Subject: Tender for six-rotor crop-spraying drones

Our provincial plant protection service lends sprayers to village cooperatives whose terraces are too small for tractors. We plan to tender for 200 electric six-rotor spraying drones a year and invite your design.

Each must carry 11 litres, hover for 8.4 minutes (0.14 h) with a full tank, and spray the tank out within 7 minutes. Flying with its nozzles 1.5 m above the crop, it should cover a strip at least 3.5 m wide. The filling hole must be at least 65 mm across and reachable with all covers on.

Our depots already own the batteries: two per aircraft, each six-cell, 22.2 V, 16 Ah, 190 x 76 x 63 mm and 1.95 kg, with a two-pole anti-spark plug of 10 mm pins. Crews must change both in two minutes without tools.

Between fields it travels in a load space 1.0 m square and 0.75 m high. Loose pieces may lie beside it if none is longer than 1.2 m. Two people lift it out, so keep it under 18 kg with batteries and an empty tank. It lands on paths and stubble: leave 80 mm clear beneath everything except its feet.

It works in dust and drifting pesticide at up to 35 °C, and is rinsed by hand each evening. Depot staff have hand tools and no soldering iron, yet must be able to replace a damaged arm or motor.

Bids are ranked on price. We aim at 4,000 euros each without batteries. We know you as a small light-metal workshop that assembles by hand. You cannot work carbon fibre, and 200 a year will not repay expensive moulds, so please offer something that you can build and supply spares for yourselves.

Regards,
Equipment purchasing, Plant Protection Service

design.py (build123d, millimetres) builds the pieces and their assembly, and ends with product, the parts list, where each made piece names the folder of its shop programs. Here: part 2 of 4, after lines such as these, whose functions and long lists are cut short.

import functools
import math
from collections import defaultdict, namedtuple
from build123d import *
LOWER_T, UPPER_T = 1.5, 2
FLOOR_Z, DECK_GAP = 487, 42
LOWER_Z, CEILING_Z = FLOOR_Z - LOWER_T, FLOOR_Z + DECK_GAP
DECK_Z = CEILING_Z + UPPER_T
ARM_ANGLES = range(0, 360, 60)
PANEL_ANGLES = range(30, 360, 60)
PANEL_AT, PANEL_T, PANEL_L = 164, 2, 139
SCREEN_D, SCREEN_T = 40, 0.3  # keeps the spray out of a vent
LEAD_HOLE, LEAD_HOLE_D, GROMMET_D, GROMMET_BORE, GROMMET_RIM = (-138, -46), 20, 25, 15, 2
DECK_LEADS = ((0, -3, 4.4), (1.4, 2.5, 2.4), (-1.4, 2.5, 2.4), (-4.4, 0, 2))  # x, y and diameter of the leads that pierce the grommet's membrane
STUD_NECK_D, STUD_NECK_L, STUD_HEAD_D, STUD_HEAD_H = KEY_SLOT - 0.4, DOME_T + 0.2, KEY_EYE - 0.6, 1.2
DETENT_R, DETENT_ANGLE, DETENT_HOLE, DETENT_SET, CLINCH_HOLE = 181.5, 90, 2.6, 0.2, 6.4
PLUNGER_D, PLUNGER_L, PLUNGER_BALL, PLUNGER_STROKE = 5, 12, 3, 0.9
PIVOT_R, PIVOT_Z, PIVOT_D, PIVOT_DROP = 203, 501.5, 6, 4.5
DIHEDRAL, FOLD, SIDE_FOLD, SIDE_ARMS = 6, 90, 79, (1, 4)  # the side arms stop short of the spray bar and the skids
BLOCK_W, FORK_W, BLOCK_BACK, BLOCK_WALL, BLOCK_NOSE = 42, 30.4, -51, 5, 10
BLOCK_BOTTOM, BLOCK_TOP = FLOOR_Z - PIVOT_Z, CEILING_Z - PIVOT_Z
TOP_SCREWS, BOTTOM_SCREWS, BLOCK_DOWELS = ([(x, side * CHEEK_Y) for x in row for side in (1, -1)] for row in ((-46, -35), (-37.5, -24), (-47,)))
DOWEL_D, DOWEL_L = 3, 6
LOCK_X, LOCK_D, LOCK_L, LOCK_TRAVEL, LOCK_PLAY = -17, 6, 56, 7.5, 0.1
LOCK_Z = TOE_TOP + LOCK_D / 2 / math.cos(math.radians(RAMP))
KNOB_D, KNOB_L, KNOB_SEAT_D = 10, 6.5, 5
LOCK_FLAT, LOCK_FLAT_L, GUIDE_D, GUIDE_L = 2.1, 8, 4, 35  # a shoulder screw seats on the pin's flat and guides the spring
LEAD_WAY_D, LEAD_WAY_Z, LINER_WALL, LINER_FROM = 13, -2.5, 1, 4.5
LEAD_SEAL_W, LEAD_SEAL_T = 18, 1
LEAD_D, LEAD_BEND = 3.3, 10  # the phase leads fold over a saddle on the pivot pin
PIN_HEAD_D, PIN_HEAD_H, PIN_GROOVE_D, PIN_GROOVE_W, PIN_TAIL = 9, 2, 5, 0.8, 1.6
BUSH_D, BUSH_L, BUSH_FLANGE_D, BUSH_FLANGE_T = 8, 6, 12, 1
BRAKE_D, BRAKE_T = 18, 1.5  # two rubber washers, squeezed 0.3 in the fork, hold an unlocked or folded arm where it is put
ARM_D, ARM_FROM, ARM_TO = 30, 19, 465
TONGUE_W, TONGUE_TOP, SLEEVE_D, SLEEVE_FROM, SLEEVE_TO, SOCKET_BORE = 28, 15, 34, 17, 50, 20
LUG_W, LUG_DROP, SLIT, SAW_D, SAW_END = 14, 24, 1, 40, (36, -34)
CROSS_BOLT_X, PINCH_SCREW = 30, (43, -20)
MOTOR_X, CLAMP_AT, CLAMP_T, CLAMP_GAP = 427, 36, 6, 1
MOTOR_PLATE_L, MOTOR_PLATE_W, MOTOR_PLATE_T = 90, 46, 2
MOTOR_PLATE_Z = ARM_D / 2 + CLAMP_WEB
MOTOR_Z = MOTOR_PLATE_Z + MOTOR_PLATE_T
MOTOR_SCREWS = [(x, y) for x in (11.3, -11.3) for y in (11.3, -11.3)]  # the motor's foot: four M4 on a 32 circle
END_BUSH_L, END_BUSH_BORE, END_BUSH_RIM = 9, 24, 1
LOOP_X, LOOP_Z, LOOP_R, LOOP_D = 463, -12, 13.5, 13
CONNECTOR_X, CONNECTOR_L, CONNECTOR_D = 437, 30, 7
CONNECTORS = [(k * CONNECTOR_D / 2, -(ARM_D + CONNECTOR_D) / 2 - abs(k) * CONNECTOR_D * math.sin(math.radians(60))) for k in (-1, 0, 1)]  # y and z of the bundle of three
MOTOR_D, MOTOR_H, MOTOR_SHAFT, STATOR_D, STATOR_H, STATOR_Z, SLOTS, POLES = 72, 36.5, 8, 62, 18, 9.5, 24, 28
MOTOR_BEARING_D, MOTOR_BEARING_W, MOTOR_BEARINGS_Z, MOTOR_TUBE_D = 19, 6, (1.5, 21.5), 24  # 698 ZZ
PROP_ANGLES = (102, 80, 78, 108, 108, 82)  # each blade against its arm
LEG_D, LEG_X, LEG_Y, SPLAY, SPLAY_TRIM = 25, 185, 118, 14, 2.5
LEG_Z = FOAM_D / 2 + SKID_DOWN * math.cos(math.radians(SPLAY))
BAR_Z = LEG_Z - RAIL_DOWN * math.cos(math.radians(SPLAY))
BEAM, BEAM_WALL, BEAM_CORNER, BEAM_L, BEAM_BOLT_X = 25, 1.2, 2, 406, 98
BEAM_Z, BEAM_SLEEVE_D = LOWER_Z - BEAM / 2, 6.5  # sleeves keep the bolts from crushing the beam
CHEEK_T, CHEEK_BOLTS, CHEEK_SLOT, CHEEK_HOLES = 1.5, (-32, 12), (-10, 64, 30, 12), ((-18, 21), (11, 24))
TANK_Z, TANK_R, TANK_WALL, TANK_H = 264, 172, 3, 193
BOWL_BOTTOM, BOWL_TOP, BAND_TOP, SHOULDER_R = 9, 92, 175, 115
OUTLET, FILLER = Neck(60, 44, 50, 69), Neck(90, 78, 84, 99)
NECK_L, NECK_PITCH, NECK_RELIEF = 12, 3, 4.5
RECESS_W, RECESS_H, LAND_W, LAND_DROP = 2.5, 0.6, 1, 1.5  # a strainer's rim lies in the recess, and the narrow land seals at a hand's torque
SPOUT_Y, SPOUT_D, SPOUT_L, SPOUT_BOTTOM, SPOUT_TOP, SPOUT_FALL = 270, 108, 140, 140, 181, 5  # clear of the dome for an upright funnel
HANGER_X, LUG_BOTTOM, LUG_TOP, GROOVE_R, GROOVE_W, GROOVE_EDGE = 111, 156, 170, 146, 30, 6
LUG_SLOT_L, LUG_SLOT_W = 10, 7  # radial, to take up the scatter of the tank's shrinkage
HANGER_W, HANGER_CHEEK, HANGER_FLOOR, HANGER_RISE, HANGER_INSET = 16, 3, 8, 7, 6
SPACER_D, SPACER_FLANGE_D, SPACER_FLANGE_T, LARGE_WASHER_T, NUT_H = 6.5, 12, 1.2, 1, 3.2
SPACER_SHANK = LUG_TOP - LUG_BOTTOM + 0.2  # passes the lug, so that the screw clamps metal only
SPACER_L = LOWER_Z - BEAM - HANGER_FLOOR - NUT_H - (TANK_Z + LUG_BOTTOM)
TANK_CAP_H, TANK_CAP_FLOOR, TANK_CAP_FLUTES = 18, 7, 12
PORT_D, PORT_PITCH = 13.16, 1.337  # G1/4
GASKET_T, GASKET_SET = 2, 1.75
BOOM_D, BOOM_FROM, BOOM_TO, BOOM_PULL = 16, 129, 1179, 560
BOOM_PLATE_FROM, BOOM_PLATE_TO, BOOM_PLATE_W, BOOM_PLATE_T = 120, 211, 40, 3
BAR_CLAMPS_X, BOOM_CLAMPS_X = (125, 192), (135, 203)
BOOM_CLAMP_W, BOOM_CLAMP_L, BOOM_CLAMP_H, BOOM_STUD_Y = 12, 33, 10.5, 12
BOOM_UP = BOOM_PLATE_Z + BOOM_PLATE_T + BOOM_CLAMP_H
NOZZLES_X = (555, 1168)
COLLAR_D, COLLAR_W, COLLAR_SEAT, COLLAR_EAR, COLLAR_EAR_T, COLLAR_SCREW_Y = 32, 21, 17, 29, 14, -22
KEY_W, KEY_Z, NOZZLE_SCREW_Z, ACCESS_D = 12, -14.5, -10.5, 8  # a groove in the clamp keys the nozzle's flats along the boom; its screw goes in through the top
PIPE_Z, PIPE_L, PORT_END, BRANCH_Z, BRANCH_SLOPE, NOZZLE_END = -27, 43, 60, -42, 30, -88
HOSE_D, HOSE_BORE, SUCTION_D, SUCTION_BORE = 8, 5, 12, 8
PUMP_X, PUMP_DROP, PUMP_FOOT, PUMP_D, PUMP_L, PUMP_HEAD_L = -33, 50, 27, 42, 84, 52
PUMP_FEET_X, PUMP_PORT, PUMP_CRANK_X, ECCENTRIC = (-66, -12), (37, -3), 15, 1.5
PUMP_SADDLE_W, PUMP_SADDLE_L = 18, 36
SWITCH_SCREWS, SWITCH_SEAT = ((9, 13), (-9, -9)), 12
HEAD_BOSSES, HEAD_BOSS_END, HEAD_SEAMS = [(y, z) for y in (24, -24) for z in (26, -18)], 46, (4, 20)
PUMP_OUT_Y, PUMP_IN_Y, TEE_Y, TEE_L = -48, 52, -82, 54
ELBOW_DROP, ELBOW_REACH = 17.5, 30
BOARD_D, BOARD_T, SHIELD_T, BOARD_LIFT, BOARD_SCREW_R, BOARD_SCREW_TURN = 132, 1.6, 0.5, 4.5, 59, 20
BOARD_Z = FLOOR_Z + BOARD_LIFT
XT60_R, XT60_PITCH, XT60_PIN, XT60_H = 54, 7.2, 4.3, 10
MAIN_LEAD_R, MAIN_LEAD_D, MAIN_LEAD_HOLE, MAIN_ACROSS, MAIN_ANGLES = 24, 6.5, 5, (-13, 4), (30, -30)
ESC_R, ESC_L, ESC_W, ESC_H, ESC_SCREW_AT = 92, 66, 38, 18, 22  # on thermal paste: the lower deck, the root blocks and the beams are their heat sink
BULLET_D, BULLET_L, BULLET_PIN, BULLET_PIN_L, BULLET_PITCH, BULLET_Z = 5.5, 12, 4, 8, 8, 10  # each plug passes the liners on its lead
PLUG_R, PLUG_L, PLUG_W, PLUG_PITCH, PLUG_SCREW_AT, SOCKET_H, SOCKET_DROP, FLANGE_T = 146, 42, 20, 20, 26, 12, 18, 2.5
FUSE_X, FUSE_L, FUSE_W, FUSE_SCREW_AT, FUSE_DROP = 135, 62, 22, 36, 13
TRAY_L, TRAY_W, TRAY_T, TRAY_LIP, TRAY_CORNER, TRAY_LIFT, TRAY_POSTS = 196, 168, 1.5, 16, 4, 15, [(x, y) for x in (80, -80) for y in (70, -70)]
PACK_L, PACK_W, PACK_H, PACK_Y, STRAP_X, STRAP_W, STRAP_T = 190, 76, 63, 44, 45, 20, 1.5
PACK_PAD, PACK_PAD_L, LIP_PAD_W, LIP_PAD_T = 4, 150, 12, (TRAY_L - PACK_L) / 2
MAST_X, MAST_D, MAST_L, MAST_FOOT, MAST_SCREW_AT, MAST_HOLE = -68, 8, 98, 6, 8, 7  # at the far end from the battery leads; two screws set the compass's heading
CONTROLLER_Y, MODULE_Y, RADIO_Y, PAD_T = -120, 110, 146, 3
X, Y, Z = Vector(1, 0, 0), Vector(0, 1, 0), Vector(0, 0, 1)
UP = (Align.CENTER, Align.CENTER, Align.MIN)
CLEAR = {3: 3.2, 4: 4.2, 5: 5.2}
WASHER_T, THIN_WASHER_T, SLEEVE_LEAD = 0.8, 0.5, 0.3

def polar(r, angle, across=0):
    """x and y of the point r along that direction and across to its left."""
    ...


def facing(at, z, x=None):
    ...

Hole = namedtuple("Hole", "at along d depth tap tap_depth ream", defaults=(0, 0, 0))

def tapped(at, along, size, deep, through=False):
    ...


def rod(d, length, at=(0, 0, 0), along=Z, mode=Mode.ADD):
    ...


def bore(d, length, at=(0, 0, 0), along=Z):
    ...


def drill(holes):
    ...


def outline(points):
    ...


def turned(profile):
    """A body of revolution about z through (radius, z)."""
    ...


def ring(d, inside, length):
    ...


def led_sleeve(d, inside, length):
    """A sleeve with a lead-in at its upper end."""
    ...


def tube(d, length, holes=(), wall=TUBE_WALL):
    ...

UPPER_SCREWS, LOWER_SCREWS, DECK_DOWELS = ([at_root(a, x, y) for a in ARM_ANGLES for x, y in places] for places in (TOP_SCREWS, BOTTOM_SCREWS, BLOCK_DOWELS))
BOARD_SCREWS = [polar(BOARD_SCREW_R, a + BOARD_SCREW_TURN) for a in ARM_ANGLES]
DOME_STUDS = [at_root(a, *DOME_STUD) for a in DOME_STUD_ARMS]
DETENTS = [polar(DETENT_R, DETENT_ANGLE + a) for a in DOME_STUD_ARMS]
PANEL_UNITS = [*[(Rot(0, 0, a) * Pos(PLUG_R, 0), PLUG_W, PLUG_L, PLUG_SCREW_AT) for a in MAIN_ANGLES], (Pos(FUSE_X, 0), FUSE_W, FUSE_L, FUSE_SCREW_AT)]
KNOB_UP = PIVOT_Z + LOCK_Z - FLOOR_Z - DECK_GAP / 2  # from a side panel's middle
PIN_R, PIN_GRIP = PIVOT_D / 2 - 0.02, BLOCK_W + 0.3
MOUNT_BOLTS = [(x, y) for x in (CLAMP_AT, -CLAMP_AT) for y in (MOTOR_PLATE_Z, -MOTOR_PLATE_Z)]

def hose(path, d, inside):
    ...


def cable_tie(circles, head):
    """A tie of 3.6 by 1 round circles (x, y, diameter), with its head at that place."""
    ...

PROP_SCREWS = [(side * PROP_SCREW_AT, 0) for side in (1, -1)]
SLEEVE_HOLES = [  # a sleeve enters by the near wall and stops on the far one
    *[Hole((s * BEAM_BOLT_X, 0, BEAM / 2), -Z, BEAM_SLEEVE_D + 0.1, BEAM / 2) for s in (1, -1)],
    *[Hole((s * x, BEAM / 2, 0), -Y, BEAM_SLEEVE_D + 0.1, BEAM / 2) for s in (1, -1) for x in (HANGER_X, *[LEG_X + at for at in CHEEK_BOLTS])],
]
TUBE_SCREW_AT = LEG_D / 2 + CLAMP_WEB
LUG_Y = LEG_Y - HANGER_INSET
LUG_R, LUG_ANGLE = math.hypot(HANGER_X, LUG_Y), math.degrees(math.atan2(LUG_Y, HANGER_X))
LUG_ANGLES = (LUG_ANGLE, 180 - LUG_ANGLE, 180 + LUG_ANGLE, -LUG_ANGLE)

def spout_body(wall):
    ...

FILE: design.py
@functools.cache
def tank_body(wall=0):
    """The tank's outside, or with wall the room in it."""
    r, ball = TANK_R - wall, (TANK_R ** 2 + (BOWL_TOP - BOWL_BOTTOM) ** 2) / (2 * (BOWL_TOP - BOWL_BOTTOM))
    bowl = lambda x: (x, BOWL_BOTTOM + ball - math.sqrt((ball - wall) ** 2 - x ** 2))
    land = math.sqrt((ball - wall) ** 2 - (BOWL_BOTTOM + ball - NECK_L - wall) ** 2)
    with BuildPart() as tank:
        with BuildSketch(Plane.XZ) as side:
            with BuildLine():
                ThreePointArc(bowl(land), bowl(r / 2), bowl(r))
                Polyline(bowl(r), (r, BAND_TOP - 0.73 * wall), (SHOULDER_R - 0.15 * wall, TANK_H - wall), (0, TANK_H - wall), (0, NECK_L + wall), bowl(land))
            make_face()
            fillet([v for v in side.vertices() if v.X > 1], 8 - wall)
        revolve(axis=Axis.Z)
        add(spout_body(wall))
        fillet(tank.edges(Select.NEW), 2 + wall)
        for angle in LUG_ANGLES:  # four grooves, each bridged by a lug
            for z0, z1 in ((0, LUG_BOTTOM + wall), (LUG_TOP - wall, TANK_H + 10)):
                with Locations(Rot(0, 0, angle) * Pos(GROOVE_R - wall, 0, z0)):
                    groove = Box(50, GROOVE_W + 2 * wall, z1 - z0, align=(Align.MIN, Align.CENTER, Align.MIN), mode=Mode.PRIVATE)
                add(groove.fillet(3 + wall, groove.edges()), mode=Mode.SUBTRACT)
                fillet(tank.edges(Select.NEW), GROOVE_EDGE - wall)
        with BuildSketch(Plane.XY.offset(LUG_BOTTOM - 8)):
            with Locations(*[Rot(0, 0, angle) * Pos(LUG_R, 0) for angle in LUG_ANGLES]):
                SlotOverall(LUG_SLOT_L + 2 * wall, LUG_SLOT_W + 2 * wall)
        extrude(amount=30, mode=Mode.SUBTRACT)
    return tank.part


MOUTHS = [Hole((0, 0, NECK_L), Z, OUTLET.mouth, TANK_WALL + 2), Hole((0, SPOUT_Y, SPOUT_TOP), -Z, FILLER.mouth, TANK_WALL + 2)]


def make_tank():
    with BuildPart() as tank:
        add(tank_body())
        add(tank_body(TANK_WALL), mode=Mode.SUBTRACT)
        drill(MOUTHS)
    return tank.part


NECK_PLAY = 0.3


def tank_neck(neck):
    """Spin-welded to the tank; its origin lies on the land that seals."""
    r, inner, pilot, top = neck.thread / 2, neck.bore / 2, (neck.mouth - NECK_PLAY) / 2, NECK_L + TANK_WALL
    land = inner + RECESS_W
    return turned([(inner, RECESS_H), (land, RECESS_H), (land, 0), (land + LAND_W, 0), (r, LAND_DROP), (r, NECK_L), (pilot, NECK_L), (pilot, top - 0.5), (pilot - 0.5, top), (inner, top)])


def tank_cap(neck):
    """Its origin lies on the seat of the gasket; G1/4 for the fitting."""
    r, thread, top = neck.cap / 2, neck.thread / 2, TANK_CAP_H - TANK_CAP_FLOOR
    with BuildPart() as cap:
        add(turned([(PORT_D / 2, -TANK_CAP_FLOOR), (r - 2, -TANK_CAP_FLOOR), (r, 2 - TANK_CAP_FLOOR), (r, top), (thread, top), (thread, NECK_RELIEF),
                    (thread + 0.25, NECK_RELIEF), (thread + 0.25, 0), (PORT_D / 2, 0)]))
        with PolarLocations(r + 4.5, TANK_CAP_FLUTES):
            Cylinder(5.5, 3 * TANK_CAP_H, mode=Mode.SUBTRACT)
    return cap.part


def gasket(neck):
    return ring(neck.thread - 1, neck.bore + 1, GASKET_T)


def strainer(neck, depth):
    """A basket whose rim lies on the floor of the neck's recess."""
    r, rim = neck.bore / 2 - 0.2, neck.bore / 2 + RECESS_W - 0.3
    with BuildPart() as basket:
        add(turned([(0, depth - 0.5), (r - 0.5, depth - 0.5), (r - 0.5, -0.3), (rim, -0.3), (rim, 0), (r, 0), (r, depth), (0, depth)]))
        with GridLocations(neck.bore / 6, 0, 5, 1):
            Box(neck.bore / 8, neck.bore / 2, 3 * depth, mode=Mode.SUBTRACT)  # windows of the mesh
    return basket.part


def make_tank_neck():
    return tank_neck(OUTLET)


def make_filler_neck():
    return tank_neck(FILLER)


def make_outlet_cap():
    return tank_cap(OUTLET)


def make_filler_cap():
    return tank_cap(FILLER)


def make_cap_gasket():
    return gasket(OUTLET)


def make_filler_gasket():
    return gasket(FILLER)


def make_strainer():
    return strainer(OUTLET, 6)


def make_filler_strainer():
    return strainer(FILLER, 30)


def make_tank_vent():
    with BuildPart() as vent:
        rod(PORT_D, 7, along=-Z)
        with BuildSketch():
            RegularPolygon(8.5, 6, major_radius=False)
        extrude(amount=6)
        bore(5, 11, (0, 0, -7))
        bore(2, 20, (-10, 0, 3), X)
    return vent.part


def make_outlet_elbow():
    with BuildPart() as elbow:
        rod(PORT_D, 7, along=-Z)
        with BuildSketch():
            RegularPolygon(9, 6, major_radius=False)
        extrude(amount=5.5)
        rod(19, ELBOW_DROP - 5.5, (0, 0, 5.5))
        with Locations((0, 0, ELBOW_DROP + 3)):
            Sphere(10.8)
        rod(20, ELBOW_REACH, (0, 0, ELBOW_DROP), X)
        bore(SUCTION_BORE + 1, ELBOW_DROP + 12, (0, 0, -7))
        bore(SUCTION_BORE, 11, (0, 0, ELBOW_DROP), X)
        bore(SUCTION_D, ELBOW_REACH, (10, 0, ELBOW_DROP), X)
    return elbow.part


HANGER_BOTTOM = -BEAM / 2 - HANGER_FLOOR
HANGER_HOLES = [Hole((0, BEAM / 2 + HANGER_CHEEK, 0), -Y, CLEAR[4], BEAM + 2 * HANGER_CHEEK + 1), tapped((0, -HANGER_INSET, HANGER_BOTTOM), Z, 4, HANGER_FLOOR, through=True)]


def make_tank_hanger():
    with BuildPart() as hanger:
        with BuildSketch(Plane.YZ) as side:
            with Locations((0, HANGER_BOTTOM)):
                Rectangle(BEAM + 2 * HANGER_CHEEK, HANGER_RISE - HANGER_BOTTOM, align=(Align.CENTER, Align.MIN))
            chamfer(side.vertices().group_by(Axis.Y)[0], 5.5)
            RectangleRounded(BEAM + 0.3, BEAM, 2.1, mode=Mode.SUBTRACT)
        extrude(amount=HANGER_W / 2, both=True)
        drill(HANGER_HOLES)
    return hanger.part


def make_hanger_spacer():
    r, flange, top = SPACER_D / 2, SPACER_FLANGE_D / 2, SPACER_SHANK + SPACER_FLANGE_T
    return turned([(CLEAR[4] / 2, 0), (r, 0), (r, SPACER_SHANK), (flange, SPACER_SHANK), (flange, top), (r, top), (r, SPACER_L), (CLEAR[4] / 2, SPACER_L)])


# ---------------------------------------------------------------- spray bar, booms and nozzles
def make_boom_plate():
    with BuildPart() as plate:
        with BuildSketch():
            with Locations((BOOM_PLATE_FROM, 0)):
                RectangleRounded(BOOM_PLATE_TO - BOOM_PLATE_FROM, BOOM_PLATE_W, 4, align=(Align.MIN, Align.CENTER))
            for places, y, size in ((BAR_CLAMPS_X, TUBE_SCREW_AT, 3), (BOOM_CLAMPS_X, BOOM_STUD_Y, 4)):
                with Locations(*[(x, side * y) for x in places for side in (1, -1)]):
                    Circle(CLEAR[size] / 2, mode=Mode.SUBTRACT)
        extrude(amount=BOOM_PLATE_T)
    return plate.part


BOOM_SEAT_HOLES = [tapped((s * BOOM_STUD_Y, BOOM_CLAMP_H, BOOM_CLAMP_W / 2), -Y, 4, BOOM_CLAMP_H, through=True) for s in (1, -1)]
BOOM_CAP_HOLES = [Hole(hole.at, hole.along, 4.3, hole.depth) for hole in BOOM_SEAT_HOLES]


def boom_clamp(holes):
    with BuildPart() as half:
        with BuildSketch() as side:
            with Locations((0, CLAMP_GAP / 2)):
                Rectangle(BOOM_CLAMP_L, BOOM_CLAMP_H - CLAMP_GAP / 2, align=(Align.CENTER, Align.MIN))
            chamfer(side.vertices(), 0.5)
            Circle(BOOM_D / 2, mode=Mode.SUBTRACT)
        extrude(amount=BOOM_CLAMP_W)
        drill(holes)
    return half.part


def make_boom_seat():
    return boom_clamp(BOOM_SEAT_HOLES)


def make_boom_cap():
    return boom_clamp(BOOM_CAP_HOLES)


def make_boom():
    return tube(BOOM_D, BOOM_TO - BOOM_FROM)


COLLAR_HOLES = [Hole((0, COLLAR_SCREW_Y, COLLAR_EAR_T / 2), -Z, CLEAR[3], COLLAR_EAR_T + 1), Hole((0, 0, KEY_Z), Z, CLEAR[4], NOZZLE_SCREW_Z - KEY_Z + 1)]
COLLAR_SLIT = 1.6


def make_nozzle_clamp():
    with BuildPart() as collar:
        with BuildSketch(Plane.YZ) as side:
            Circle(COLLAR_D / 2)
            Rectangle(COLLAR_EAR, COLLAR_EAR_T, align=(Align.MAX, Align.CENTER))
            Polygon((-11, -10), (-8, -COLLAR_SEAT), (8, -COLLAR_SEAT), (11, -10), align=None)
            fillet([v for v in side.vertices() if abs(abs(v.Y) - COLLAR_EAR_T / 2) < 0.1 and v.X < 0], 3.2)
            Circle(BOOM_D / 2, mode=Mode.SUBTRACT)
            Rectangle(COLLAR_EAR + 1, COLLAR_SLIT, align=(Align.MAX, Align.CENTER), mode=Mode.SUBTRACT)
            with Locations((0, KEY_Z)):
                Rectangle(KEY_W + 0.1, COLLAR_D, align=(Align.CENTER, Align.MAX), mode=Mode.SUBTRACT)
        extrude(amount=COLLAR_W / 2, both=True)
        bore(ACCESS_D, COLLAR_D, (0, 0, NOZZLE_SCREW_Z))
        drill(COLLAR_HOLES)
    return collar.part


BRANCH = Pos(0, 0, BRANCH_Z) * Rot(0, -90 - BRANCH_SLOPE, 0)  # the anti-drip valve lies along its z
VALVE_SEAT = 38


def nozzle_body(through):
    """Its origin is the boom's axis; the liquid comes in along the pipe, passes the side valve and leaves downward."""
    with BuildPart() as body:
        with BuildSketch(Plane.XY.offset(KEY_Z)):
            Circle(9)
            Rectangle(COLLAR_W, KEY_W, mode=Mode.INTERSECT)
        extrude(amount=-6)
        rod(20, 54, (0, 0, -20), -Z)
        rod(17, 16, (0, 0, NOZZLE_END))
        rod(13, PIPE_L + (PIPE_L if through else 22), (-PIPE_L, 0, PIPE_Z), X)
        for x in range(17, 40, 5) if through else ():
            rod(14, 1.6, (x, 0, PIPE_Z), X)  # ridges
        with Locations(BRANCH):
            Cylinder(8.5, 27, align=UP)
            with Locations((0, 0, 26)):
                Cylinder(11, VALVE_SEAT - 26, align=UP)
            with Locations((0, 0, VALVE_SEAT - 5)):
                add(ring(18, 7, 5), mode=Mode.SUBTRACT)
            with Locations((0, 0, VALVE_SEAT - 3)):
                Cylinder(4, 3, align=UP, mode=Mode.SUBTRACT)
            Cylinder(2.4, VALVE_SEAT, align=UP, mode=Mode.SUBTRACT)
            with Locations((5.6, 0, -4)):
                Cylinder(2.2, VALVE_SEAT, align=UP, mode=Mode.SUBTRACT)
        bore(HOSE_BORE, PIPE_L + (PIPE_L if through else 3), (-PIPE_L, 0, PIPE_Z), X)
        bore(HOSE_BORE, 10.5, (0, 0, PIPE_Z), -Z)
        bore(4, 7.5, (0, 0, KEY_Z), -Z)
        bore(HOSE_BORE, BRANCH_Z - NOZZLE_END + 2, (0, 0, NOZZLE_END))
    return body.part


def make_inner_nozzle_body():
    return nozzle_body(True)


def make_outer_nozzle_body():
    return nozzle_body(False)


def make_nozzle_valve():
    return turned([(0, VALVE_SEAT), (11, VALVE_SEAT), (11, VALVE_SEAT + 1), (3, VALVE_SEAT + 1), (3, VALVE_SEAT + 7), (0, VALVE_SEAT + 7)])


def make_nozzle_valve_cap():
    with BuildPart() as cap:
        add(turned([(11, 25), (15, 25), (15, 29), (14, 29), (13.5, 43), (9, 47), (3, 49), (0, 49), (0, VALVE_SEAT + 7), (8, VALVE_SEAT + 7), (8, VALVE_SEAT + 1), (11, VALVE_SEAT + 1)]))
        with PolarLocations(14, 8):
            with Locations((0, 0, 29)):
                Box(2, 2, 12, align=UP)
    return cap.part


def make_nozzle_cap():
    with BuildPart() as cap:
        add(turned([(8.5, 13), (13, 13), (13.5, 11), (12.5, 0), (9, -8), (5, -8), (5, -2), (8.5, -2)]))
        with PolarLocations(13, 4):
            with Locations((0, 0, 1)):
                Box(4, 3, 11, align=UP)
    return cap.part


def make_nozzle_tip():
    with BuildPart() as tip:
        add(turned([(0.6, -11), (4, -11), (5, -9), (5, -2), (8.5, -2), (8.5, 0), (2.2, 0), (2.2, -7), (0.6, -9)]))
        with Locations((0, 0, -11)):
            Box(12, 1.4, 2.4, mode=Mode.SUBTRACT)  # the slot that spreads the fan
    return tip.part


def make_port_sleeve():
    return ring(13, HOSE_D, PORT_END - PIPE_L - 5)


def make_port_collet():
    return turned([(HOSE_D / 2, 0), (5, 0), (5, 1.5), (6.8, 1.5), (6.8, 5), (HOSE_D / 2, 5)])


PUMP_SADDLE_HOLES = [Hole((0, PUMP_SADDLE_L / 2, 0), -Y, BEAM_SLEEVE_D + 0.2, PUMP_SADDLE_L + 1)]
PUMP_SADDLE_FOOT = PUMP_FOOT - PUMP_DROP
PUMP_SADDLE_SEAT = PUMP_SADDLE_FOOT + 5


def make_pump_saddle():
    with BuildPart() as saddle:
        with BuildSketch(Plane.XZ):
            Circle(PUMP_SADDLE_W / 2)
            Rectangle(PUMP_SADDLE_W, -PUMP_SADDLE_FOOT, align=(Align.CENTER, Align.MAX))
        extrude(amount=PUMP_SADDLE_L / 2, both=True)
        with BuildSketch(Plane.YZ):
            with Locations((0, 10)):
                SlotCenterToCenter(20, LEG_D + 0.1, rotation=90)
        extrude(amount=PUMP_SADDLE_W, both=True, mode=Mode.SUBTRACT)
        bore(CLEAR[4], 20, (0, 0, PUMP_SADDLE_FOOT))
        bore(8, 20, (0, 0, PUMP_SADDLE_SEAT))
        drill(PUMP_SADDLE_HOLES)
    return saddle.part


def make_pump_sleeve():
    return led_sleeve(BEAM_SLEEVE_D, CLEAR[4], PUMP_SADDLE_L)


# the bought pump: its origin is where the motor's axis, x, enters the head
def make_pump_motor():
    with BuildPart() as motor:
        rod(PUMP_D, PUMP_L, along=-X)
        chamfer(motor.edges().sort_by(Axis.X)[0], 6)
        with Locations((-PUMP_L / 2, 0, PUMP_FOOT)):
            Box(PUMP_L - 4, PUMP_SADDLE_L + 4, 3, align=(Align.CENTER, Align.CENTER, Align.MAX))
            Box(PUMP_L - 12, 24, 14, align=(Align.CENTER, Align.CENTER, Align.MAX))
        rod(4.5, PUMP_D / 2 + 0.8, (-6, 0, 0), -Y)  # the head of the screw that holds the end shield
        bore(29, PUMP_L - 16, (-6, 0, 0), -X)
        bore(5.04, PUMP_L - 3, along=-X)
        for x in PUMP_FEET_X:
            bore(4, 7, (x, 0, PUMP_FOOT), -Z)
    return motor.part


def make_pump_armature():
    with BuildPart() as armature:
        rod(5, PUMP_L - 3.1 + PUMP_CRANK_X, (3.1 - PUMP_L, 0, 0), X)
        rod(28, 44, (-12, 0, 0), -X)
        rod(12, PUMP_L - 16.2, (-6.1, 0, 0), -X)
        rod(16, 8, (PUMP_CRANK_X - 4, 0, -ECCENTRIC), X)  # the eccentric in its ball bearing
    return armature.part


def make_pump_plunger():
    with BuildPart() as plunger:
        rod(9.9, 13, (PUMP_CRANK_X, 0, 8.02 - ECCENTRIC))
    return plunger.part


def make_pump_diaphragm():
    return turned([(0, 19.52), (7, 19.52), (9, 21), (14, 21), (14, 22.2), (8.6, 22.2), (6.6, 20.7), (0, 20.7)])


def make_pump_head():
    x, z = PUMP_PORT
    with BuildPart() as head:
        with BuildSketch(Plane.YZ):
            with Locations((0, 4)):
                RectangleRounded(56, 60, 12)
        extrude(amount=PUMP_HEAD_L)
        for seam in HEAD_SEAMS:
            with Locations((seam, 0, 4)):
                Box(0.8, 70, 70, mode=Mode.SUBTRACT)
                Box(0.8, 54, 46)
        for y, up in HEAD_BOSSES:  # the head's screws, each at the floor of a flute
            rod(11, HEAD_BOSS_END - 5, (5, y, up), X)
            bore(8, PUMP_HEAD_L, (HEAD_BOSS_END, y, up), X)
            bore(3, 12, (HEAD_BOSS_END, y, up), -X)
        for side in (1, -1):
            rod(11, 15, (2, side * 26, 0), X)  # lugs of the screws to the motor
            with Locations(*[(at, side * 28, 15) for at in (8, 24, 44)]):
                Box(1.6, 3, 14)  # ribs
        rod(26, -PUMP_OUT_Y, (x, 0, z), -Y)
        rod(22, PUMP_IN_Y, (x, 0, z), Y)
        bore(22, PUMP_CRANK_X + 5 - 0.6, along=X)
        bore(10, 20, (PUMP_CRANK_X, 0, 0))
        bore(24, 11, (PUMP_CRANK_X, 0, 17))
        bore(28, 1.2, (PUMP_CRANK_X, 0, 21))
        for side in (1, -1):
            bore(6, x - PUMP_CRANK_X, (PUMP_CRANK_X, side * 8, 25.6), X)
            bore(10, 37, (x, side * 8, z - 5.5))
            bore(7, 60, (x, side * 8, z), Y * side)
        bore(PORT_D, 9, (x, PUMP_OUT_Y, z), Y)
        bore(SUCTION_D, 20, (x, PUMP_IN_Y, z), -Y)
        for y, up in SWITCH_SCREWS:
            bore(3, 9, (PUMP_HEAD_L, y, up), -X)
    return head.part


def make_pump_valve():
    """A duckbill, open, pointing along z."""
    return turned([(5, 0), (5, 2), (4.2, 2), (3.2, 9), (2.5, 9), (3.4, 0)])


def make_pump_switch():
    with BuildPart() as switch:
        with BuildSketch(Plane.YZ.offset(PUMP_HEAD_L)):
            with Locations((0, 2)):
                RectangleRounded(34, 38, 7)
        extrude(amount=15, taper=6)
        rod(9, 5, (PUMP_HEAD_L + 15, 0, 5), X)
        for y, up in SWITCH_SCREWS:
            bore(CLEAR[3], 15, (PUMP_HEAD_L, y, up), X)
            bore(6, 4, (PUMP_HEAD_L + SWITCH_SEAT, y, up), X)
    return switch.part


def make_hose_tee():
    reach = PUMP_OUT_Y - TEE_Y
    with BuildPart() as tee:
        rod(PORT_D, 7, along=-Z)
        with BuildSketch():
            RegularPolygon(8.5, 6, major_radius=False)
        extrude(amount=8)
        rod(14, reach - 8, (0, 0, 8))
        rod(14.4, TEE_L, (-TEE_L / 2, 0, reach), X)
        rod(16.6, 16, (-8, 0, reach), X)
        for side in (1, -1):
            rod(16, 11, (side * (TEE_L / 2 - 15), 0, reach), X * side)
            with Locations(facing((side * (TEE_L / 2 - 4), 0, reach), X * side)):
                add(ring(18, 11, 1.6), mode=Mode.SUBTRACT)  # the neck of the release collar
            bore(HOSE_D, 17, (side * TEE_L / 2, 0, reach), X * -side)
        bore(6, reach + 10, (0, 0, -7))
        bore(HOSE_BORE, TEE_L, (-TEE_L / 2, 0, reach), X)
    return tee.part


PORT_X, PORT_Z = PUMP_X + PUMP_PORT[0], BAR_Z - PUMP_DROP + PUMP_PORT[1]
PIPE_LEVEL = BAR_Z + BOOM_UP + PIPE_Z
OUTLET_Z = TANK_Z - GASKET_SET - TANK_CAP_FLOOR


def feed_hose(side):
    start, end = Vector(PORT_X + side * (TEE_L / 2 - 17), TEE_Y, PORT_Z), Vector(side * (NOZZLES_X[0] - PIPE_L), 0, PIPE_LEVEL)
    out, back = start + X * side * 35, end - X * side * 35
    ease = (back - out).normalized() * 15
    with BuildLine() as path:
        Line(start, out - X * side * 15)
        TangentArc(out - X * side * 15, out + ease, tangent=X * side)
        Line(out + ease, back - ease)
        TangentArc(back - ease, back + X * side * 15, tangent=ease)
        Line(back + X * side * 15, end)
    return hose(path.wires()[0], HOSE_D, HOSE_BORE)


def make_right_feed_hose():
    return feed_hose(1)


def make_left_feed_hose():
    return feed_hose(-1)  # without it the left nozzles run dry


def make_boom_hose():
    return ring(HOSE_D, HOSE_BORE, NOZZLES_X[1] - NOZZLES_X[0] - 2 * PIPE_L)


def make_suction_hose():
    top, low, back = Vector(0, 10, OUTLET_Z - ELBOW_DROP), Vector(PORT_X, PUMP_IN_Y - 20, PORT_Z), PUMP_IN_Y + 6
    turn, land = Vector(top.X, back, top.Z), Vector(low.X, back, low.Z)
    with BuildLine() as path:
        Line(top, turn)
        TangentArc(turn, land, tangent=Y)
        Line(land, low)
    return hose(path.wires()[0], SUCTION_D, SUCTION_BORE)


# ---------------------------------------------------------------- electrics
XT60_PINS = [polar(XT60_R, a, s * XT60_PITCH / 2) for a in ARM_ANGLES for s in (1, -1)]
MAIN_PADS = [polar(MAIN_LEAD_R, MAIN_ANGLES[0], across) for across in MAIN_ACROSS]  # plus, minus


def make_distribution_board():
    with BuildPart() as board:
        rod(BOARD_D, BOARD_T)
        for places, d in ((BOARD_SCREWS, CLEAR[3]), (XT60_PINS, XT60_PIN + 0.2), (MAIN_PADS, MAIN_LEAD_HOLE)):
            for x, y in places:
                bore(d, BOARD_T, (x, y, 0))
    return board.part


def make_board_shield():
    """Insulates the board's underside from the deck."""
    with BuildPart() as shield:
        rod(BOARD_D, SHIELD_T)
        for x, y in BOARD_SCREWS:
            bore(CLEAR[3], SHIELD_T, (x, y, 0))
    return shield.part


def case(length, width, height, corner=4, edge=1):
    with BuildPart() as part:
        with BuildSketch():
            RectangleRounded(length, width, corner)
        extrude(amount=height)
        chamfer(part.edges().group_by(Axis.Z)[-1], edge)
    return part.part


def make_board_socket():
    with BuildPart() as socket:
        add(case(8.2, 15.6, XT60_H, 1.5, 0.3))
        with Locations((0, 0, 3)):
            Box(6, 13.4, XT60_H, align=UP, mode=Mode.SUBTRACT)
        for side in (1, -1):
            rod(XT60_PIN, BOARD_T + 1.5, (0, side * XT60_PITCH / 2, 0), -Z)
    return socket.part


def make_power_plug():
    with BuildPart() as plug:
        add(case(8.2, 15.6, XT60_H, 1.5, 0.8))
        Box(6.04, 13.44, XT60_H - 3, align=(Align.CENTER, Align.CENTER, Align.MAX))
    return plug.part


def panel_unit(width, length, screw_at, drop):
    """A case that drops through the upper deck and stands on a flange with two screws."""
    with BuildPart() as unit:
        add(case(width + 4, 2 * screw_at + 9, FLANGE_T, 3, 0.5))
        with Locations((0, 0, -drop)):
            add(case(width, length, drop + SOCKET_H, 2, 0.3))
        for side in (1, -1):
            bore(CLEAR[3], FLANGE_T, (0, side * screw_at, 0))
    return unit.part


def make_fuse_holder():
    return panel_unit(FUSE_W, FUSE_L, FUSE_SCREW_AT, FUSE_DROP)


def make_battery_socket():
    with BuildPart() as socket:
        add(panel_unit(PLUG_W, PLUG_L, PLUG_SCREW_AT, SOCKET_DROP))
        Box(PLUG_W - 3, PLUG_L - 3, SOCKET_H, align=UP, mode=Mode.SUBTRACT)
    return socket.part


def make_battery_plug():
    with BuildPart() as plug:
        add(case(PLUG_W, PLUG_L, 18, 2))
        Box(PLUG_W - 2.96, PLUG_L - 2.96, SOCKET_H, align=(Align.CENTER, Align.CENTER, Align.MAX))
    return plug.part


def make_speed_controller():
    with BuildPart() as esc:
        add(case(ESC_W, ESC_L, ESC_H, 3))
        with Locations((8, 0, ESC_H - 4)):
            with GridLocations(0, 5, 1, 11):
                Box(ESC_W - 14, 3, 4, align=UP, mode=Mode.SUBTRACT)  # cooling fins
        for side in (1, -1):
            bore(3, 8, (0, side * ESC_SCREW_AT, 0))
        for k in (-1, 0, 1):
            bore(BULLET_PIN, BULLET_PIN_L + 1, (ESC_W / 2, k * BULLET_PITCH, BULLET_Z), -X)
    return esc.part


def make_phase_plug():
    pin = BULLET_PIN / 2 + 0.02
    return turned([(0, -BULLET_PIN_L), (pin - 0.6, -BULLET_PIN_L), (pin, 1 - BULLET_PIN_L), (pin, 0), (BULLET_D / 2, 0), (BULLET_D / 2, BULLET_L), (0, BULLET_L)])


MAST_SCREWS = [(MAST_X + side * MAST_SCREW_AT, 0) for side in (1, -1)]


def tray_openings():
    with BuildSketch() as openings:
        with Locations(*[(x, y) for x in (0, STRAP_X + 5, -STRAP_X - 5) for y in (PACK_Y - 4, 4 - PACK_Y)]):
            RectangleRounded(38, 58, 8)
        with Locations((MAST_X, 0)):
            Circle(MAST_HOLE / 2)
        with Locations(*MAST_SCREWS, *TRAY_POSTS):
            Circle(CLEAR[3] / 2)
    return openings.sketch


def make_battery_tray():
    """Its two lips stop the packs endways."""
    with BuildPart() as tray:
        with BuildSketch(Plane.XZ):
            RectangleRounded(TRAY_L + 2 * TRAY_T, 3 * TRAY_LIP, 2 * TRAY_T, align=(Align.CENTER, Align.MIN))
            with Locations((0, TRAY_T)):
                RectangleRounded(TRAY_L, 3 * TRAY_LIP, TRAY_T, align=(Align.CENTER, Align.MIN), mode=Mode.SUBTRACT)
            Rectangle(2 * TRAY_L, 2 * TRAY_LIP, mode=Mode.INTERSECT)
        extrude(amount=TRAY_W / 2, both=True)
        fillet(tray.edges().filter_by(Axis.X).group_by(Axis.Z)[-1], TRAY_CORNER)
        extrude(tray_openings(), amount=TRAY_T, mode=Mode.SUBTRACT)
    return tray.part


def make_tray_post():
    with BuildPart() as post:
        with BuildSketch():
            RegularPolygon(2.75, 6, major_radius=False, rotation=30)
            Circle(1.5, mode=Mode.SUBTRACT)
        extrude(amount=TRAY_LIFT)
    return post.part


def make_battery_pack():
    return case(PACK_L, PACK_W, PACK_H, 4, 2)

def make_battery_pad():
    return case(PACK_PAD_L, PACK_W, PACK_PAD, 4, 0.2)


def make_lip_pad():
    return case(TRAY_W - 2 * TRAY_CORNER, LIP_PAD_W, LIP_PAD_T, 1, 0.2)


def make_battery_strap():
    half, pack, top = TRAY_W / 2, PACK_Y + PACK_W / 2, PACK_PAD + PACK_H
    with BuildSketch() as inside:
        Polygon((-half, -TRAY_T), (half, -TRAY_T), (half, 0), (pack, top - 2), (pack - 2, top), (2 - pack, top), (-pack, top - 2), (-half, 0), align=None)
    with BuildPart() as strap:
        with BuildSketch(Plane.YZ):
            add(offset(inside.sketch, STRAP_T, mode=Mode.PRIVATE))
            add(inside.sketch, mode=Mode.SUBTRACT)
        extrude(amount=STRAP_W / 2, both=True)
    return strap.part


def make_satellite_receiver():
    with BuildPart() as receiver:
        add(turned([(0, 0), (MAST_D / 2, 0), (MAST_D / 2, MAST_L), (27, MAST_L), (27, MAST_L + 9), (22, MAST_L + 14), (0, MAST_L + 15)]))
        add(case(2 * MAST_SCREW_AT + 8, MAST_D + 2, MAST_FOOT, 2, 0.5))
        rod(MAST_HOLE - 0.4, TRAY_T + 1, along=-Z)  # lines the tray's hole
        bore(4, MAST_L + TRAY_T + 1, (0, 0, MAST_L), -Z)  # the lead runs inside the mast
        for side in (1, -1):
            bore(3, MAST_FOOT, (side * MAST_SCREW_AT, 0, 0))
    return receiver.part


def make_controller_pad():
    return case(60, 38, PAD_T, 3, 0.2)


def make_flight_controller():
    with BuildPart() as controller:
        add(case(73, 48, 18))
        with Locations((0, 0, 9)):
            with GridLocations(73, 0, 2, 1):
                Box(6, 36, 8, mode=Mode.SUBTRACT)  # rows of sockets
    return controller.part


def make_power_module():
    return case(50, 34, 14)


def make_radio_receiver():
    return case(46, 26, 14, 2)


def make_status_lamp():
    with BuildPart() as lamp:
        with BuildSketch() as side:
            Polygon((-10, -15), (20, -14), (34, -6), (33, 7), (22, 12), (16, 17), (10, 12), (-10, 12), align=None)
            fillet(side.vertices(), 3)
        extrude(amount=24)
        chamfer(lamp.edges().group_by(Axis.Z)[-1], 1.5)
    return lamp.part


def make_spare_plug():
    return case(8.2, 15.6, 16, 1.5, 0.8)


# ---------------------------------------------------------------- standard parts
def screw(standard, size, length):
    head, height, key = {("ISO4762", 3): (5.5, 3, 2.5), ("ISO4762", 4): (7, 4, 3), ("ISO7380", 3): (5.7, 1.65, 2), ("ISO7380", 4): (7.6, 2.2, 2.5), ("ISO7380", 5): (9.5, 2.75, 3)}[standard, size]
    r, h = size / 2, head / 2
    top = {"ISO4762": [(r, 0), (h, 0), (h, height - 0.3), (h - 0.3, height)], "ISO7380": [(r, 0), (h, 0), (h, 0.15 * height), (0.8 * h, 0.6 * height), (0.42 * h, height)]}[standard]
    with BuildPart() as part:
        add(turned([(0, -length), (r - 0.3, -length), (r, 0.3 - length), *top, (0, height)]))
        with BuildSketch(Plane.XY.offset(height)):
            RegularPolygon(key / 2, 6, major_radius=False)
        extrude(amount=-0.4 * size, mode=Mode.SUBTRACT)
    return part.part


def nut(size, locking=True):
    flats, height, collar = {3: (5.5, 2.4, 4), 4: (7, 3.2, 5), 5: (8, 4.7, 6.2)}[size]
    with BuildPart() as part:
        with BuildSketch():
            RegularPolygon(flats / 2, 6, major_radius=False)
        extrude(amount=height)
        if locking:
            rod(0.92 * flats, collar)
        bore(size, collar)
    return part.part


def make_wing_nut():
    with BuildPart() as wing:
        Cone(4, 3.25, 5.2, align=UP)
        extrude(Plane.XZ * outline([(-3, 0.8), (3, 0.8), (9, 5.5), (10, 8.5), (8.5, 10.4), (6, 10), (3, 5), (-3, 5), (-6, 10), (-8.5, 10.4), (-10, 8.5), (-9, 5.5)]), amount=0.8, both=True)
        bore(4, 11)
    return wing.part


def make_guide_screw():
    """Its origin lies on the shoulder that seats."""
    with BuildPart() as guide:
        add(turned([(0, -5), (1.2, -5), (1.5, -4.7), (1.5, 0), (GUIDE_D / 2, 0), (GUIDE_D / 2, GUIDE_L), (3.5, GUIDE_L), (3.5, GUIDE_L + 3), (0, GUIDE_L + 3)]))
        with BuildSketch(Plane.XY.offset(GUIDE_L + 3)):
            RegularPolygon(1, 6, major_radius=False)
        extrude(amount=-2, mode=Mode.SUBTRACT)
    return guide.part


def make_dowel():
    r = DOWEL_D / 2
    return turned([(0, 0), (r - 0.3, 0), (r, 0.3), (r, DOWEL_L - 0.3), (r - 0.3, DOWEL_L), (0, DOWEL_L)])


def make_clinch_nut():
    return turned([(PLUNGER_D / 2, -0.9), (CLINCH_HOLE / 2, -0.9), (CLINCH_HOLE / 2, 0), (4.35, 0), (4.35, 2), (PLUNGER_D / 2, 2)])


def make_plunger_body():
    r, room = PLUNGER_D / 2, PLUNGER_BALL / 2 + 0.05
    with BuildPart() as body:
        add(turned([(0, -PLUNGER_L), (r - 0.4, -PLUNGER_L), (r, 0.4 - PLUNGER_L), (r, -0.4), (r - 0.4, 0), (room - 0.09, 0), (room - 0.09, -0.18), (room, -0.18), (room, -7.4), (0, -7.4)]))
        with Locations((0, 0, -PLUNGER_L)):
            Box(PLUNGER_D, 0.8, 0.9, align=UP, mode=Mode.SUBTRACT)
    return body.part


def make_plunger_ball():
    with BuildPart() as ball:
        with Locations((0, 0, PLUNGER_STROKE - PLUNGER_BALL / 2)):
            Sphere(PLUNGER_BALL / 2)
    return ball.part


def make_pivot_clip():
    with BuildPart() as clip:
        add(ring(11, PIN_GROOVE_D, 0.7))
        Box(8, 4.1, 2, align=(Align.MIN, Align.CENTER, Align.CENTER), mode=Mode.SUBTRACT)
    return clip.part


def make_block_liner():
    return ring(LEAD_WAY_D - 0.1, LEAD_WAY_D - 2 * LINER_WALL, BLOCK_WALL + 1)


def make_lead_seal():
    """Its slot closes round an arm's three leads, and stretches for one plug at a time."""
    with BuildPart() as seal:
        with BuildSketch():
            RectangleRounded(LEAD_SEAL_W, LEAD_SEAL_W, 3)
            SlotOverall(CONNECTOR_D + LEAD_D + 0.2, LEAD_D + 0.2, mode=Mode.SUBTRACT)
        extrude(amount=LEAD_SEAL_T)
    return seal.part


def make_friction_washer():
    return ring(BRAKE_D, BUSH_FLANGE_D + 0.2, BRAKE_T)


def make_deck_grommet():
    r, bore_r, rim = LEAD_HOLE_D / 2, GROMMET_BORE / 2, GROMMET_RIM
    with BuildPart() as grommet:
        add(turned([(bore_r, -rim), (GROMMET_D / 2, -rim), (GROMMET_D / 2, 0), (r, 0), (r, LOWER_T), (GROMMET_D / 2, LOWER_T), (GROMMET_D / 2, LOWER_T + rim), (bore_r, LOWER_T + rim)]))
        rod(GROMMET_BORE + 1, 1)  # the membrane
        for x, y, d in DECK_LEADS:
            bore(d + 0.1, 1, (x, y, 0))
    return grommet.part


def make_lead_tie():
    return cable_tie([(0, 0, 11.4)], (0, 8))


def make_pivot_bush():
    r, low = PIVOT_D / 2 + 0.01, BUSH_FLANGE_T - BUSH_L
    return turned([(r, low), (BUSH_D / 2 - 0.3, low), (BUSH_D / 2 + 0.02, low + 0.5), (BUSH_D / 2 + 0.02, 0), (BUSH_FLANGE_D / 2, 0), (BUSH_FLANGE_D / 2, BUSH_FLANGE_T), (r, BUSH_FLANGE_T)])


# ---------------------------------------------------------------- where every copy goes, in the order of assembly
PLACES, BODIES, JOINS, ORDER, FORKS = defaultdict(list), defaultdict(list, frame=[]), [], [], {}


def point(frame, at):
    return [round(v, 3) for v in (frame * Pos(*at)).position]


def direction(frame, way):
    return [round(v, 5) for v in ((frame * Pos(*way)).position - frame.position).normalized()]


class Bench:
    """Puts copies of one body together, in one frame of reference. With a name it is a sub-assembly, built aside."""

    def __init__(self, body, frame=Location(), name=None, steps=None):
        self.body, self.frame, self.name = body, frame, name
        self.steps = steps if steps is not None else [] if name else ORDER

    def at(self, place=Location(), body=None):
        return Bench(body or self.body, self.frame * place, self.name, self.steps)

    def copy(self, piece, place=Location(), body=None):
        PLACES[piece].append(self.frame * place)
        BODIES[body or self.body].append(name := f"{piece}-{len(PLACES[piece])}")
        return name

    def step(self, copies, way=None, travel=60, **how):
        self.steps.append({"put": copies, **({"from": direction(self.frame, way), "travel": travel} if way else {}), **how})

    def put(self, piece, place=Location(), way=None, travel=60, join=None, **how):
        """join: (copy, how it is joined to that one)."""
        name = self.copy(piece, place)
        self.step([name], way, travel, **how)
        if join:
            JOINS.append([name, *join])
        return name

    def screw(self, piece, at, outward, nut=None, grip=0):
        """A screw whose head bears at that place, and its nut behind the grip."""
        name = self.put(piece, facing(at, outward), outward, int(piece.rpartition("x")[2]) + 2)
        if nut:
            self.put(nut, facing(Vector(at) - outward * grip, -outward), -outward, 12)
        return name

    def fit(self, group, way, travel):
        ORDER.append({"group": group.name, "steps": group.steps})
        self.step(["@" + group.name], way, travel)


ROOTS = [Rot(0, 0, a) * Pos(PIVOT_R, 0, PIVOT_Z) for a in ARM_ANGLES]
ARMS = [root * Rot(0, -DIHEDRAL, 0) * Pos(0, 0, PIVOT_DROP) for root in ROOTS]
MOTOR = Pos(MOTOR_X, 0, MOTOR_Z)
SIDES = {"left": Rot(0, 0, 180), "right": Location()}
LEGS = {side: turn * Pos(LEG_X, 0, LEG_Z) * Rot(0, -SPLAY, 0) for side, turn in SIDES.items()}
BAR, TANK = Pos(0, 0, BAR_Z), Pos(0, 0, TANK_Z)
PUMP = BAR * Pos(PUMP_X, 0, -PUMP_DROP)
LAMP = facing((-LEG_X - 23, LEG_D / 2 + CHEEK_T - LEG_Y, LEG_Z - 16), Y, -X)
SPARE_PLUG = facing((-236, -60, 431), (-0.64, 0, -0.77), Y)


def build_frame(frame):
    frame.put("Lower deck", Pos(0, 0, LOWER_Z))
    frame.put("Deck grommet", Pos(*LEAD_HOLE, LOWER_Z), Z, 15)
    frame.put("Lead tie", Pos(*LEAD_HOLE, FLOOR_Z + GROMMET_RIM + 1.8), in_place="tied")  # takes the pull of the leads that hang below
    for n, root in enumerate(ROOTS, 1):
        block = Bench("frame", root, f"root {n}")
        FORKS[n] = fork = block.put("Side root block" if n in SIDE_ARMS else "Root block")
        for x, y in BLOCK_DOWELS:
            block.put("Dowel", Pos(x, y, BLOCK_BOTTOM - LOWER_T), -Z, 10, (fork, "press"))
        block.put("Block liner", facing((BLOCK_BACK, 0, LEAD_WAY_Z), X), -X, 15, (fork, "glue"))
        block.put("Lead seal", facing((BLOCK_BACK, 0, LEAD_WAY_Z), -X, Y), -X, 15, (fork, "glue"))
        lock = block.at(Pos(LOCK_X, 0, LOCK_Z), f"lock {n}")
        pin = lock.put("Lock pin", facing((0, -LOCK_L / 2, 0), Y, X), Y, 70)
        for side in (1, -1):
            lock.put("Lock knob", facing((0, side * (LOCK_L / 2 - KNOB_L), 0), Y * side), Y * side, 12, (pin, "press"))
        block.put("Lock spring", facing((BLOCK_BACK + BLOCK_WALL, 0, LOCK_Z), X), Z, 30)
        lock.put("Guide screw", facing((-LOCK_FLAT, 0, 0), -X), -X, GUIDE_L + 7)
        frame.fit(block, Z, 60)
        for x, y in BOTTOM_SCREWS:
            frame.at(root).screw("Button screw M3x8", (x, y, BLOCK_BOTTOM - LOWER_T), -Z)

    frame.put("Board shield", Pos(0, 0, FLOOR_Z), Z)
    board = Bench("frame", Pos(0, 0, BOARD_Z), "power board")
    bare = board.put("Distribution board")
    sockets = [board.put("Board socket", Rot(0, 0, a) * Pos(XT60_R, 0, BOARD_T), Z, 20, (bare, "solder")) for a in ARM_ANGLES]
    for x, y in BOARD_SCREWS:
        frame.screw("Bright screw M3x14", (x, y, LOWER_Z), -Z, "Lock nut M3", LOWER_T + SHIELD_T)  # a stud, whose nut carries the board
    frame.fit(board, Z, 60)
    for x, y in BOARD_SCREWS:
        frame.put("Lock nut M3", Pos(x, y, BOARD_Z + BOARD_T), Z, 12)
    for a, socket in zip(ARM_ANGLES, sockets):
        sector = frame.at(Rot(0, 0, a))
        sector.put("Speed controller", Pos(ESC_R, 0, FLOOR_Z), Z)
        for side in (1, -1):
            sector.screw("Button screw M3x8", (ESC_R, side * ESC_SCREW_AT, LOWER_Z), -Z)
        sector.put("Power plug", Pos(XT60_R, 0, BOARD_Z + BOARD_T + XT60_H), Z, 20, (socket, "press"))

    for y in (-LEG_Y, LEG_Y):
        beam = Bench("frame", Pos(0, y, BEAM_Z), "front beam" if y < 0 else "rear beam")
        box = beam.put("Cross beam")
        for hole in SLEEVE_HOLES:
            beam.put("Beam sleeve", facing(hole.at, hole.along), -hole.along, 30, (box, "glue"))
        frame.fit(beam, -Z, 60)
        for x in (-BEAM_BOLT_X, BEAM_BOLT_X):
            frame.put("Washer M4", Pos(x, y, LOWER_Z - BEAM - WASHER_T), -Z, 12)
            frame.screw("Screw M4x35", (x, y, FLOOR_Z), Z, "Lock nut M4", LOWER_T + BEAM + WASHER_T)
    for n, a in enumerate(PANEL_ANGLES, 1):
        wall = Bench("frame", Rot(0, 0, a) * facing((PANEL_AT - PANEL_T / 2, 0, FLOOR_Z + DECK_GAP / 2), X, Y), f"side panel {n}")
        panel = wall.put("Side panel")
        wall.put("Vent screen", Pos(0, 0, -SCREEN_T), -Z, 8, (panel, "glue"))
        for turn in (0, 180):
            wall.put("Knob cover", Pos(0, KNOB_UP, 0) * Rot(0, 0, turn), -Z, 10, (panel, "glue"))
        frame.fit(wall, Z, 60)

    upper = Bench("frame", Pos(0, 0, CEILING_Z), "upper deck")
    plate = upper.put("Upper deck")
    upper.put("Clinch nut", facing((*DETENTS[0], 0), -Z), -Z, 10, (plate, "press"))
    for x, y in TRAY_POSTS:
        upper.put("Tray post", Pos(x, y, UPPER_T), Z, 20)
        upper.screw("Button screw M3x8", (x, y, 0), -Z)
    for piece, (place, _, _, screw_at) in zip(("Battery socket", "Battery socket", "Fuse holder"), PANEL_UNITS):
        unit = upper.at(place * Pos(0, 0, UPPER_T))
        unit.put(piece, way=Z, travel=30)
        for side in (1, -1):
            unit.screw("Button screw M3x10", (0, side * screw_at, FLANGE_T), Z, "Lock nut M3", FLANGE_T + UPPER_T)
    frame.fit(upper, Z, 60)
    for x, y in UPPER_SCREWS:
        frame.screw("Button screw M3x8", (x, y, DECK_Z), Z)
    for x, y in DOME_STUDS:
        frame.put("Dome stud", Pos(x, y, DECK_Z), Z, 10)
        frame.screw("Button screw M3x10", (x, y, DECK_Z + STUD_NECK_L + STUD_HEAD_H), Z)


def build_arm(frame, n):
    arm = Bench(f"arm {n}", ARMS[n - 1], f"arm {n}")
    socket = arm.put("Arm socket")
    for side in (1, -1):
        for piece, join in (("Pivot bush", "press"), ("Friction washer", "glue")):
            arm.put(piece, facing((0, side * TONGUE_W / 2, -PIVOT_DROP), Y * side), Y * side, 12, (socket, join))
    arm.put("Socket liner", way=X, travel=65, join=(socket, "glue"))
    pipe = arm.put("Arm tube", facing((ARM_FROM, 0, 0), X, Y), X, 50, (socket, "clamp"))
    arm.put("Arm sleeve", facing((CROSS_BOLT_X, -SLEEVE_D / 2, 0), Y), Y, 40)
    arm.screw("Bright cap screw M3x40", (CROSS_BOLT_X, SLEEVE_D / 2, 0), Y, "Lock nut M3", SLEEVE_D)
    arm.screw("Bright screw M3x14", (PINCH_SCREW[0], LUG_W / 2, PINCH_SCREW[1]), Y)
    arm.put("End bush", facing((ARM_TO + END_BUSH_RIM, 0, 0), -X), X, 20, (pipe, "glue"))

    drive = Bench(arm.body, arm.frame * MOTOR, f"motor {n}")
    rotor = drive.at(Rot(0, 0, PROP_ANGLES[n - 1]), f"rotor {n}")
    drive.step([*[drive.copy(f"Motor {part}") for part in ("base", "stator", "windings")], *[drive.copy("Motor bearing", Pos(0, 0, z)) for z in MOTOR_BEARINGS_Z],
                *[rotor.copy(f"Motor {part}") for part in ("bell", "magnets", "shaft")]])
    for x, y in PROP_SCREWS:
        rotor.put("Prop stud", Pos(x, y, MOTOR_H), Z, 12)
    drive.put("Motor plate", Pos(0, 0, -MOTOR_PLATE_T), -Z, 20)
    for x, y in MOTOR_SCREWS:
        drive.screw("Button screw M4x8", (x, y, -MOTOR_PLATE_T), -Z)
    for x in (CLAMP_AT, -CLAMP_AT):
        for side in (1, -1):
            piece = "Motor seat" if x < 0 < side else "Motor clamp"
            arm.put(piece, facing((MOTOR_X + x - CLAMP_T / 2, 0, 0), X, Y * side), Z * side, 30, (pipe, "clamp"))
    arm.put("Dowel", Pos(MOTOR_X - CLAMP_AT, 0, MOTOR_PLATE_Z - DOWEL_L), Z, 10, (f"Motor seat-{n}", "press"))
    arm.fit(drive, Z, 40)
    for x, y in MOUNT_BOLTS:
        arm.screw("Screw M3x45", (MOTOR_X + x, y, MOTOR_Z), Z, "Lock nut M3", MOTOR_Z + MOTOR_PLATE_Z)
    arm.put("Lead sleeve", Pos(LOOP_X, 0, LOOP_Z), X, 40)
    _, *outer = [arm.put("Phase connector", facing((CONNECTOR_X, *CONNECTORS[k]), X), -Z, 30) for k in (1, 0, 2)]
    tie = arm.put("Connector tie", facing((MOTOR_X, 0, 0), X, Y), join=(pipe, "tie"), in_place="tied")
    JOINS.extend([tie, connector, "tie"] for connector in outer)

    root = frame.at(ROOTS[n - 1])
    root.fit(arm, X, 60)
    root.put("Pivot pin", facing((0, BLOCK_W / 2, 0), -Y), Y, 50)
    root.put("Pivot clip", facing((0, BLOCK_W / 2 - PIN_GRIP - 0.05, 0), -Y, Z), -Z, 15)
    turn = Rot(0, 0, ARM_ANGLES[n - 1])
    through_the_window = [point(turn, move) for move in ((10, 0, 0), (0, 0, 12), (-22, 0, 0), (0, 0, 40))]
    for k in (-1, 0, 1):
        frame.at(turn).put("Phase plug", facing((ESC_R + ESC_W / 2, k * BULLET_PITCH, FLOOR_Z + BULLET_Z), X), join=(f"Speed controller-{n}", "press"), path=through_the_window)


def build_tank(frame):
    tank = Bench("frame", TANK, "tank")
    body = tank.put("Tank")
    for land, (neck, sieve, seal, cap, fitting) in ((Pos(), ("Tank neck", "Strainer", "Cap gasket", "Outlet cap", "Outlet elbow")),
                                                    (facing((0, SPOUT_Y, SPOUT_TOP + NECK_L), -Z, X), ("Filler neck", "Filler strainer", "Filler gasket", "Filler cap", "Tank vent"))):
        mouth = tank.at(land)
        mouth.put(neck, way=-Z, travel=20, join=(body, "weld"))
        mouth.put(sieve, Pos(0, 0, RECESS_H), -Z, 40)
        for piece in (seal, cap):
            mouth.put(piece, Pos(0, 0, -GASKET_SET), -Z, 20)
        mouth.put(fitting, facing((0, 0, -GASKET_SET - TANK_CAP_FLOOR), -Z, Y), -Z, 20)
    corners = [(x * HANGER_X, side) for side in (-1, 1) for x in (-1, 1)]
    for x, side in corners:
        y = side * LUG_Y
        tank.put("Hanger spacer", Pos(x, y, LUG_BOTTOM), Z, 40)
        tank.put("Large washer M4", Pos(x, y, LUG_BOTTOM - LARGE_WASHER_T), -Z, 20)
        tank.screw("Button screw M4x40", (x, y, LUG_BOTTOM - LARGE_WASHER_T), -Z)
        tank.put("Nut M4", Pos(x, y, LUG_BOTTOM + SPACER_L), Z, 20)
        tank.put("Tank hanger", facing((x, side * LEG_Y, BEAM_Z - TANK_Z), Z, X * side), Z, 20)
    frame.fit(tank, -Z, 80)
    for x, side in corners:
        half = BEAM / 2 + HANGER_CHEEK
        frame.screw("Bright screw M4x40", (x, side * (LEG_Y + half), BEAM_Z), Y * side, "Lock nut M4", 2 * half)


def spigot_bolt(bench, at, outward):
    bench.screw("Button screw M3x30", Vector(at) + outward * LEG_D / 2, outward, "Lock nut M3", LEG_D)


def strap(bench, join=None):
    """Closes a tee round the tube that lies along the bench's y; the branch leaves along its z."""
    bench.put("Tube clamp", facing((0, -CLAMP_T / 2, 0), Y, X), -Z, 30, join)
    for side in (1, -1):
        bench.screw("Screw M3x25", (side * TUBE_SCREW_AT, 0, -TUBE_SCREW_AT), -Z)
